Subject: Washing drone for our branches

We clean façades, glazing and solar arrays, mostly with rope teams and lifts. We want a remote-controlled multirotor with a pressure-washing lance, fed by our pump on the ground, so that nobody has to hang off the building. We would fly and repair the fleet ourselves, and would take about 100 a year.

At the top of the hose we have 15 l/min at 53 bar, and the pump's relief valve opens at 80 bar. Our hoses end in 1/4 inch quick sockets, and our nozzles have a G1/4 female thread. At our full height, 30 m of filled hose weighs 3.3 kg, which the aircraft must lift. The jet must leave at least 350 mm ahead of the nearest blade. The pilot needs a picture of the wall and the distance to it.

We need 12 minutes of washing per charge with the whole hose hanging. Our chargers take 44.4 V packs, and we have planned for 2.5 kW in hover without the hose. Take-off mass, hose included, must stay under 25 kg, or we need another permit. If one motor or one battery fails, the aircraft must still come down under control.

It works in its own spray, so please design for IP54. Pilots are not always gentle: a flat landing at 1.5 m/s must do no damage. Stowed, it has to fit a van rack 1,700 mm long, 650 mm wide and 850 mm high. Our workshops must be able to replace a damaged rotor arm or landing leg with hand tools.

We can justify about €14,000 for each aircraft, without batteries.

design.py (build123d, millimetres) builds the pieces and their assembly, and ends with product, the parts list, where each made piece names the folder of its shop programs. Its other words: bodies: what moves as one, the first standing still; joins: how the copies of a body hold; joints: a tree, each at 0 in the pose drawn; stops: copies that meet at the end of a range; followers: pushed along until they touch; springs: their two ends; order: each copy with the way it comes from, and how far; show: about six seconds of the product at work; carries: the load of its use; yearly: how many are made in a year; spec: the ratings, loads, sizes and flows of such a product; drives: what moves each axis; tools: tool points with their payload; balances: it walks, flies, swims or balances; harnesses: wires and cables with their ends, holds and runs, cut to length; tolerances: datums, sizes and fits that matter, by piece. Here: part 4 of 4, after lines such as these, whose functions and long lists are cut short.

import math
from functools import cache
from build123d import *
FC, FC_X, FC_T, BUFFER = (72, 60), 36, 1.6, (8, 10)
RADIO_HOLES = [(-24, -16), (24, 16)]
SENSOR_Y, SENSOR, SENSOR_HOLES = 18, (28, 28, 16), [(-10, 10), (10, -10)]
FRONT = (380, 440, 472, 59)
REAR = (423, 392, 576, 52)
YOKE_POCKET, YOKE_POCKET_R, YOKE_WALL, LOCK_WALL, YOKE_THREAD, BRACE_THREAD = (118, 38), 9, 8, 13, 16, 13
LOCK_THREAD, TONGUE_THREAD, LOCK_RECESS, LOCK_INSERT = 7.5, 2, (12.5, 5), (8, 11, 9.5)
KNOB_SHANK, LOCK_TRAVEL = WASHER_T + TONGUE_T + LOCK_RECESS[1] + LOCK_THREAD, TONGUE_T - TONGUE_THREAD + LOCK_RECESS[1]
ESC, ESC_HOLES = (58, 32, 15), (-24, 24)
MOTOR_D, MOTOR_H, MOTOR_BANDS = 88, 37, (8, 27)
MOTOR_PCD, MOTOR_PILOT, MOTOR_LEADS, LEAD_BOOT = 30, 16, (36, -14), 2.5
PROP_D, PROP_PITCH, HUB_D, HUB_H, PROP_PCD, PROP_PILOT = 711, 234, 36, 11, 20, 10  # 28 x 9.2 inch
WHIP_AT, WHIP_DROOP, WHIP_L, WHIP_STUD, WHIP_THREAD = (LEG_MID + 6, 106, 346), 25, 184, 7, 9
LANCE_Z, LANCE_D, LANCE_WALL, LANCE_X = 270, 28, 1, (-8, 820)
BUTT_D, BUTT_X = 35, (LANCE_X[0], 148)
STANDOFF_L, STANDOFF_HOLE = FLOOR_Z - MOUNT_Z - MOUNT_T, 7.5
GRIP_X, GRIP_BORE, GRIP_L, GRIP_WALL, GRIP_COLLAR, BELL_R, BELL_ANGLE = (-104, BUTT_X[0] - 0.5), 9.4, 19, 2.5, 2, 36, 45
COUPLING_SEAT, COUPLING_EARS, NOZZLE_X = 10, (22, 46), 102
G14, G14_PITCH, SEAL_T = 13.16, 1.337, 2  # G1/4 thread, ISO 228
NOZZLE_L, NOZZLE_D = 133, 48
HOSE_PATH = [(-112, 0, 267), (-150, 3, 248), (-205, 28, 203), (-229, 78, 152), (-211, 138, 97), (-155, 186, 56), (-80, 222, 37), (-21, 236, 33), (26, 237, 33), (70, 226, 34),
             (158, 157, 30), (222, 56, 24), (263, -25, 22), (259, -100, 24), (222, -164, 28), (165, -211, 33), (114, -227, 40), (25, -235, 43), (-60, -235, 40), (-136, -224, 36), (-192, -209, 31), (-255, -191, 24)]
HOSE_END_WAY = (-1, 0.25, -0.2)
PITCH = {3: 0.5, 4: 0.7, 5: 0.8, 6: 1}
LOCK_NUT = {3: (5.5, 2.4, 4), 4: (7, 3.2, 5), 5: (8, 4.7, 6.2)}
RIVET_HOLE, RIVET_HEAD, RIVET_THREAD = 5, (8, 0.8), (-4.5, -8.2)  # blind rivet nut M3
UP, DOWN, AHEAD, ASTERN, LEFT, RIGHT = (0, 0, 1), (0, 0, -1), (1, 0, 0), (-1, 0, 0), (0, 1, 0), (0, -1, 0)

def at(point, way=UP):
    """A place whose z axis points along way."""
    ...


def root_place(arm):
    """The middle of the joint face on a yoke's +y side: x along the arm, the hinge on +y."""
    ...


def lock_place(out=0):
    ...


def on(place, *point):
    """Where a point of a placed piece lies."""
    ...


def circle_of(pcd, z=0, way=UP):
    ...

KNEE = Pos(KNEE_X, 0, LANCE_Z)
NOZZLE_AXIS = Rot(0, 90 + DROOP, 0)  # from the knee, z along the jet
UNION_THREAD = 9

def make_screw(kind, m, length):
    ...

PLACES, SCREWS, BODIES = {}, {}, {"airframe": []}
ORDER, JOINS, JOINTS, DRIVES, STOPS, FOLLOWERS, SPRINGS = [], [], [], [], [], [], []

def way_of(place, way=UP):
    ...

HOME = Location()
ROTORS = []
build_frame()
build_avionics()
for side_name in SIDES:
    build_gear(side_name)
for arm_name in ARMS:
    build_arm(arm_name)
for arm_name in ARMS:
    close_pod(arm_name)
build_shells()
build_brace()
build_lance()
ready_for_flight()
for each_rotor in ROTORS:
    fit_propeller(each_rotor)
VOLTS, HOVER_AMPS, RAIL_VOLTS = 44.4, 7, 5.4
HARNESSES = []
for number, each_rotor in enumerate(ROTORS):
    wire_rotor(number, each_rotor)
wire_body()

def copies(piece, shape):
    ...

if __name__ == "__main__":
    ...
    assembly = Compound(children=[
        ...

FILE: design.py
        *copies("Cap screw M5x90", make_screw("Cap", 5, 90)),  # Cap screw M5x90
        *copies("Cap screw M6x25", make_screw("Cap", 6, 25)),  # Cap screw M6x25
    ])


def made(material, finish, *names, **words):
    return {n: {"folder": n.lower().replace(" ", "_"), "material": material, "finish": finish, **words} for n in names}


def bought(name, finish, grams, material="aluminium", **words):
    return {"bought": name, "finish": finish, "grams": grams, "material": material, **words}


def threads(d, pitch, points, start, end, male=False):
    return [{"male": male, "d": d, "pitch": pitch, "from": [*tuple(p)[:2], start], "to": [*tuple(p)[:2], end]} for p in points]


def lock_threads(arm):
    seats = [turn * root_place(arm) * lock_place() for turn in (HOME, Rot(180, 0, 0))]
    return [{"male": False, "d": LOCK_INSERT[0], "pitch": PITCH[6], "from": on(p, 0, 0, -LOCK_RECESS[1]), "to": on(p, 0, 0, -LOCK_WALL)} for p in seats]


ALLOY, BLACK, ORANGE, GREY = "aluminium 6061-T6", "#202226 paint", "#f4420e", "#6b6e70 paint"
MOTOR = "brushless outrunner motor 8013, 100 KV, 12S, 24 A, IP45"
PROPELLER = "folding carbon propeller 28 x 9.2 with friction pivots, "
CARBON = "roll-wrapped carbon fibre tube "  # cut and drilled by its maker, as the shop does not cut carbon
HOSE = "pressure-washer hose DN6, braided, 200 bar, 1.7 m, bend radius 35, with G1/4 swivel nut and 1/4 inch quick nipple"
LATCH = "toggle latch 50 x 18, wire bail, stainless steel, 300 N"
NUTTED = [(3, 25), (4, 35), (5, 90)]  # screws that end in lock nuts
CENTRE = [(0, 0)]
SPIN = lambda turns: {r["name"]: 360 * turns for r in ROTORS}

product = {
    "name": "Facade-washing X8 multirotor with lance",
    "yearly": 100,
    "pieces": {
        **made(ALLOY, BLACK, "Side plate", "Root sleeve", "Motor saddle", "Pod cheek", "Propeller plate", "Left leg bracket", "Right leg bracket", "Leg socket", "Lance tube", "Neck"),
        **made(ALLOY, BLACK, "Front yoke", threads=lock_threads(FRONT)),
        **made(ALLOY, BLACK, "Rear yoke", threads=lock_threads(REAR)),
        **made(ALLOY, "#3a3c3e paint", "Lance plate", "Clamp saddle", "Clamp cap"),
        **made(ALLOY, "aluminium", "Cross bar", "Leg bar", "Floor deck", "Crush sleeve"),
        **made(ALLOY, GREY, "Brace collar", "Collar cap"),
        **made("aluminium 5052-H32", "aluminium", "Battery tray", "Sensor bracket"),
        **made("aluminium 5052-H32", GREY, "Brace foot", "Brace side", "Upper lacing", "Lower lacing"),
        **made("phenolic laminate", "black plastic", "Power deck", "Avionics deck", "Butt sleeve"),
        **made("ASA", ORANGE + " plastic", "Dome", "Belly", "Fairing half", "End cap"),
        **made("PA12", ORANGE + " paint", "Battery cover"),
        **made("PA12", "#202226 plastic", "Blister", "Tee", "Battery stop", "Pack guide", "Hose grip", "Left coupling half", "Right coupling half"),
        **made("rubber EPDM", "black rubber", "Small pad", "Large pad", "Lead bung", "Liner spacer"),
        "Red skid cap": {"folder": "skid_cap", "material": "rubber EPDM", "finish": "#8c1420 plastic"},
        "Black skid cap": {"folder": "skid_cap", "material": "rubber EPDM", "finish": "black rubber"},
        **made("FR4", "green plastic", "Power board", "Flight controller"),
        **made("foam", "black rubber", "Cover gasket"),  # firm EPDM sponge, ASTM D1056 2A4: 90 to 120 kPa at a quarter's squeeze
        **made("foam", "black rubber", "Pack pad", "Root seal", "Arm plug", "Battery mat", "Dome seal", "Belly seal", "Nose seal", "Tail seal", "Cover seal"),  # soft, 2A1
        **made("felt", "black felt", "Filter mat"),
        **made("acrylic", "clear", "Window"),
        **made("stainless steel 420", "stainless steel", "Hinge pin"),
        **made("stainless steel 316", "stainless steel", "Liner", "Outlet", "Inlet", "Plunger"),
        **made("stainless steel 304", "stainless steel", "Inertia plate", "Plunger spring"),
        **made("brass C360", "brass", "Thumb screw", threads=threads(6, PITCH[6], CENTRE, LOCK_THREAD - KNOB_SHANK, -KNOB_SHANK, True)),
        "Arm tube": bought(CARBON + "30 x 35 x 2, flat-sided, 120 GPa", "#202226 plastic", 143, "carbon fibre"),
        "Leg": bought(CARBON + "20 x 1.5 x 358", "#202226 plastic", 48, "carbon fibre"),
        "Skid": bought(CARBON + "20 x 1.5 x 558", "#202226 plastic", 75, "carbon fibre"),
        "Motor base": bought(MOTOR, GREY, 52, threads=threads(4, PITCH[4], [p.position for p in circle_of(MOTOR_PCD)], 0, 7.5)),
        "Motor stator": bought(MOTOR, "copper", 156, "copper on silicon steel"),
        "Motor bearing": bought(MOTOR, "steel", 6, "bearing steel"),
        "Magnet ring": bought(MOTOR, BLACK, 80, "steel with magnets"),
        "Motor circlip": bought(MOTOR, "stainless steel", 0.5, "stainless spring steel"),
        "Motor bell": bought(MOTOR, GREY, 50, threads=threads(3, PITCH[3], [p.position for p in circle_of(PROP_PCD)], MOTOR_H, MOTOR_H - 7.5)),
        "Propeller hub CCW": bought(PROPELLER + "anticlockwise", BLACK, 30),
        "Propeller CCW": bought(PROPELLER + "anticlockwise", "#33373b plastic", 48, "carbon fibre"),
        "Propeller hub CW": bought(PROPELLER + "clockwise", BLACK, 30),
        "Propeller CW": bought(PROPELLER + "clockwise", "#33373b plastic", 48, "carbon fibre"),
        "Speed controller": bought("field-oriented brushless speed controller 50 A, 12S, potted, phase current limit set to 24 A", BLACK, 65, threads=threads(3, PITCH[3], [(x, 0) for x in ESC_HOLES], 0, 5)),
        "Battery": bought("smart lithium polymer battery pack 12S 44.4 V 11 Ah 25C for parallel use, with protection, thermistor, soft-start switch, 80 A fuse and AS150 lead", "#2c3e66 plastic", 2480,
                          "lithium polymer cells"),
        "Battery strap": bought("hook-and-loop webbing strap 20 x 550", "#a01818 plastic", 12, "fabric"),
        "GNSS receiver": bought("helical RTK GNSS receiver with compass, 5 V 1 W, IP67", "black plastic", 45, "plastic", threads=threads(12, 1, CENTRE, 0, -12, True)),
        "Arming button": bought("panel push button 16 mm, momentary, flush, IP67, gold contacts, 0.1 A, with socket", "stainless steel", 16, "stainless steel 304", threads=threads(16, 1, CENTRE, 0, -15, True)),
        "Radio": bought("command, telemetry and video radio 2.4 GHz, 5 V 4 W", "aluminium", 70, threads=threads(3, PITCH[3], RADIO_HOLES, 0, 5)),
        "Camera": bought("stabilised video camera module, 5 V 1 W", "black plastic", 22, threads=threads(3, PITCH[3], SENSOR_HOLES, 0, 5)),
        "Rangefinder": bought("lidar rangefinder 12 m, 5 V 0.7 W", "black plastic", 16, threads=threads(3, PITCH[3], SENSOR_HOLES, 0, 5)),
        "Whip antenna": bought("whip antenna 2.4 GHz, M6 stud, with RG178 lead", "black plastic", 18, "plastic", threads=threads(6, PITCH[6], CENTRE, 0, -WHIP_STUD, True)),
        "Nozzle": bought("rotary nozzle G1/4, 80 bar, 15 l/min", "#ee2a1c plastic", 140, "PA6-GF30", threads=threads(G14, G14_PITCH, CENTRE, 0, 12)),
        "Bonded seal": bought("stainless bonded sealing washer G1/4 with EPDM lip, 400 bar", "stainless steel", 2, "stainless steel 316"),
        "Hose": bought(HOSE, "#c04a1c plastic", 110, "polyurethane rubber"),
        "Hose union": bought(HOSE, "stainless steel", 32, "stainless steel 316", threads=threads(G14, G14_PITCH, CENTRE, -2, UNION_THREAD)),
        "Hose plug": bought(HOSE, "stainless steel", 35, "stainless steel 316"),
        "Hose tie": bought("releasable cable tie 3.6 x 140, nylon, 180 N", "black plastic", 0.6, "nylon", flexible=True),
        "Latch base": bought(LATCH, "stainless steel", 3.6, "stainless steel 304"),
        "Latch lever": bought(LATCH, "stainless steel", 4.9, "stainless steel 304"),
        "Latch bail": bought(LATCH, "stainless steel", 1.8, "stainless steel 304"),
        "Catch plate": bought("catch plate for toggle latch 50, 18 wide, stainless steel, 400 N", "stainless steel", 2, "stainless steel 304"),
        "Hinge bush": bought("wrapped composite bush 6 x 8 x 10", "bronze", 1.65, "bronze with PTFE lining"),
        "Hollow dowel": bought("ground hollow dowel 7 m6 x 5.3 x 5, stainless steel", "stainless steel", 0.65, "stainless steel 303"),
        "Lock insert": bought("screw-locking thread insert M6 in M8 x 1, 11 long, closed end, with locking patch", "stainless steel", 2.2, "stainless steel 303",
                              threads=threads(LOCK_INSERT[0], PITCH[6], CENTRE, 0, -LOCK_INSERT[1], True) + threads(6, PITCH[6], CENTRE, 0, -LOCK_INSERT[2])),
        "Plunger stud": {"bought": "ISO2338 2.5x16", "material": "stainless steel A2", "finish": "stainless steel"},
        "Standoff": bought("aluminium frame standoff M3 x 40, tapped through", "aluminium", 2.3, threads=threads(3, PITCH[3], CENTRE, 0, STANDOFF_L)),
        "Buffer": bought("silicone gel buffer mount 8 x 10 M3, two tapped holes, 0.5 N/mm, 0.17 N/mm in shear", "black rubber", 2, "silicone", threads=threads(3, PITCH[3], CENTRE, 0, BUFFER[1])),
        "Board spacer": bought("round spacer M3 x 5, bore 3.2, outside 6, nylon", "white plastic", 0.1, "nylon"),
        "Grommet": bought("EPDM membrane grommet for a 6 mm hole, seals on leads of 1.5 to 3, IP67", "black rubber", 0.2, "rubber"),
        "Arm grommet": bought("slit EPDM lead-through grommet 20 x 15", "black rubber", 1.9, "rubber"),
        "Receiver gasket": bought("flat EPDM washer 12 x 24 x 1", "black rubber", 0.4, "rubber EPDM"),
        "Button gasket": bought("flat EPDM washer 16 x 20 x 1", "black rubber", 0.1, "rubber EPDM"),
        "Rivet nut": bought("blind rivet nut M3, flat head, sheet 0.5-2, stainless", "stainless steel", 0.9, "stainless steel A2", threads=threads(3, PITCH[3], CENTRE, *RIVET_THREAD)),
        "Blind rivet": bought("blind rivet 3.2 x 8, dome, stainless, grip 3.5 to 5", BLACK, 0.8, "stainless steel A2", set=True),
        "Wave washer": {"bought": "DIN137 M6", "material": "stainless steel A2", "finish": "stainless steel"},
        "Insert": {"bought": "INSERT M3x4"},
        "Clinch nut": {"bought": "CLINCH M3"},
        "E clip": {"bought": "DIN6799 5"},
        "Tapping screw": {"bought": "TAPPING 2.9x9.5"},
        "Receiver nut": {"bought": "ISO4035 M12x1"},
        "Button nut": bought("panel nut M16 x 1", "nickel", 2.4, "brass", threads=threads(16, 1, CENTRE, 0, 3)),
        **{f"Lock nut M{m}": {"bought": f"ISO10511 M{m}", "material": "stainless steel A2", "finish": "stainless steel"} for m in LOCK_NUT},
        **{name: {"bought": f"{'ISO4762' if kind == 'Cap' else 'ISO7380'} M{m}x{length} A2" + " with locking patch" * ((m, length) not in NUTTED), "material": "stainless steel A2",
                  "finish": "stainless steel" if (kind, length) in (("Button", 8), ("Button", 25), ("Cap", 16), ("Cap", 90)) else "blackened steel"} for name, (kind, m, length) in SCREWS.items()},
    },
    "bodies": BODIES,
    "joins": JOINS,
    "joints": JOINTS,
    "stops": STOPS,
    "followers": FOLLOWERS,
    "springs": SPRINGS,
    "drives": DRIVES,
    # At work the hose is untied from the skid, and 30 m of it hang from the grip in the rear clamp; with the lance, the payload is 4.5 kg
    "tools": [{"on": "Nozzle-1", "at": on(KNEE * NOZZLE_AXIS, 0, 0, NOZZLE_X + NOZZLE_L), "payload_kg": 0}, {"on": "Hose grip-2", "at": [GRIP_X[0], 0, LANCE_Z - BUTT_D / 2], "payload_kg": 3.3}],
    "balances": True,
    "harnesses": HARNESSES,
    "order": ORDER,
    # Plates and yokes are clamped in the frame's squaring jig, the dowel seats are reamed through both at once, and the four stay together as a numbered set
    "tolerances": {"together": [["Side plate", "Front yoke"], ["Side plate", "Rear yoke"]]},
    "show": [{"move": SPIN(1), "seconds": 1.5}, {"move": SPIN(12), "seconds": 4.5, "steady": True}],
    "carries": [{"on": ["Nozzle-1"], "newtons": 25, "way": way_of(NOZZLE_AXIS, DOWN)}, {"on": ["Hose grip-2"], "newtons": 33}],
    "spec": {
        "grams": 15500,
        "volts": VOLTS,
        "watts": 2500,  # in hover
        "flows": [{"of": "water", "bar": 53, "in": on(at(HOSE_PATH[-1], HOSE_END_WAY), 0, 0, 54), "out": on(KNEE * NOZZLE_AXIS, 0, 0, NOZZLE_X + 16), "bore": 5}],
        "ip": 54,  # the corners where two seals meet get a dab of silicone
        "loads": [{"in": "Liner-1", "bar": 80}],
        "mates": [["Outlet-1", "G1/4"]],
    },
}
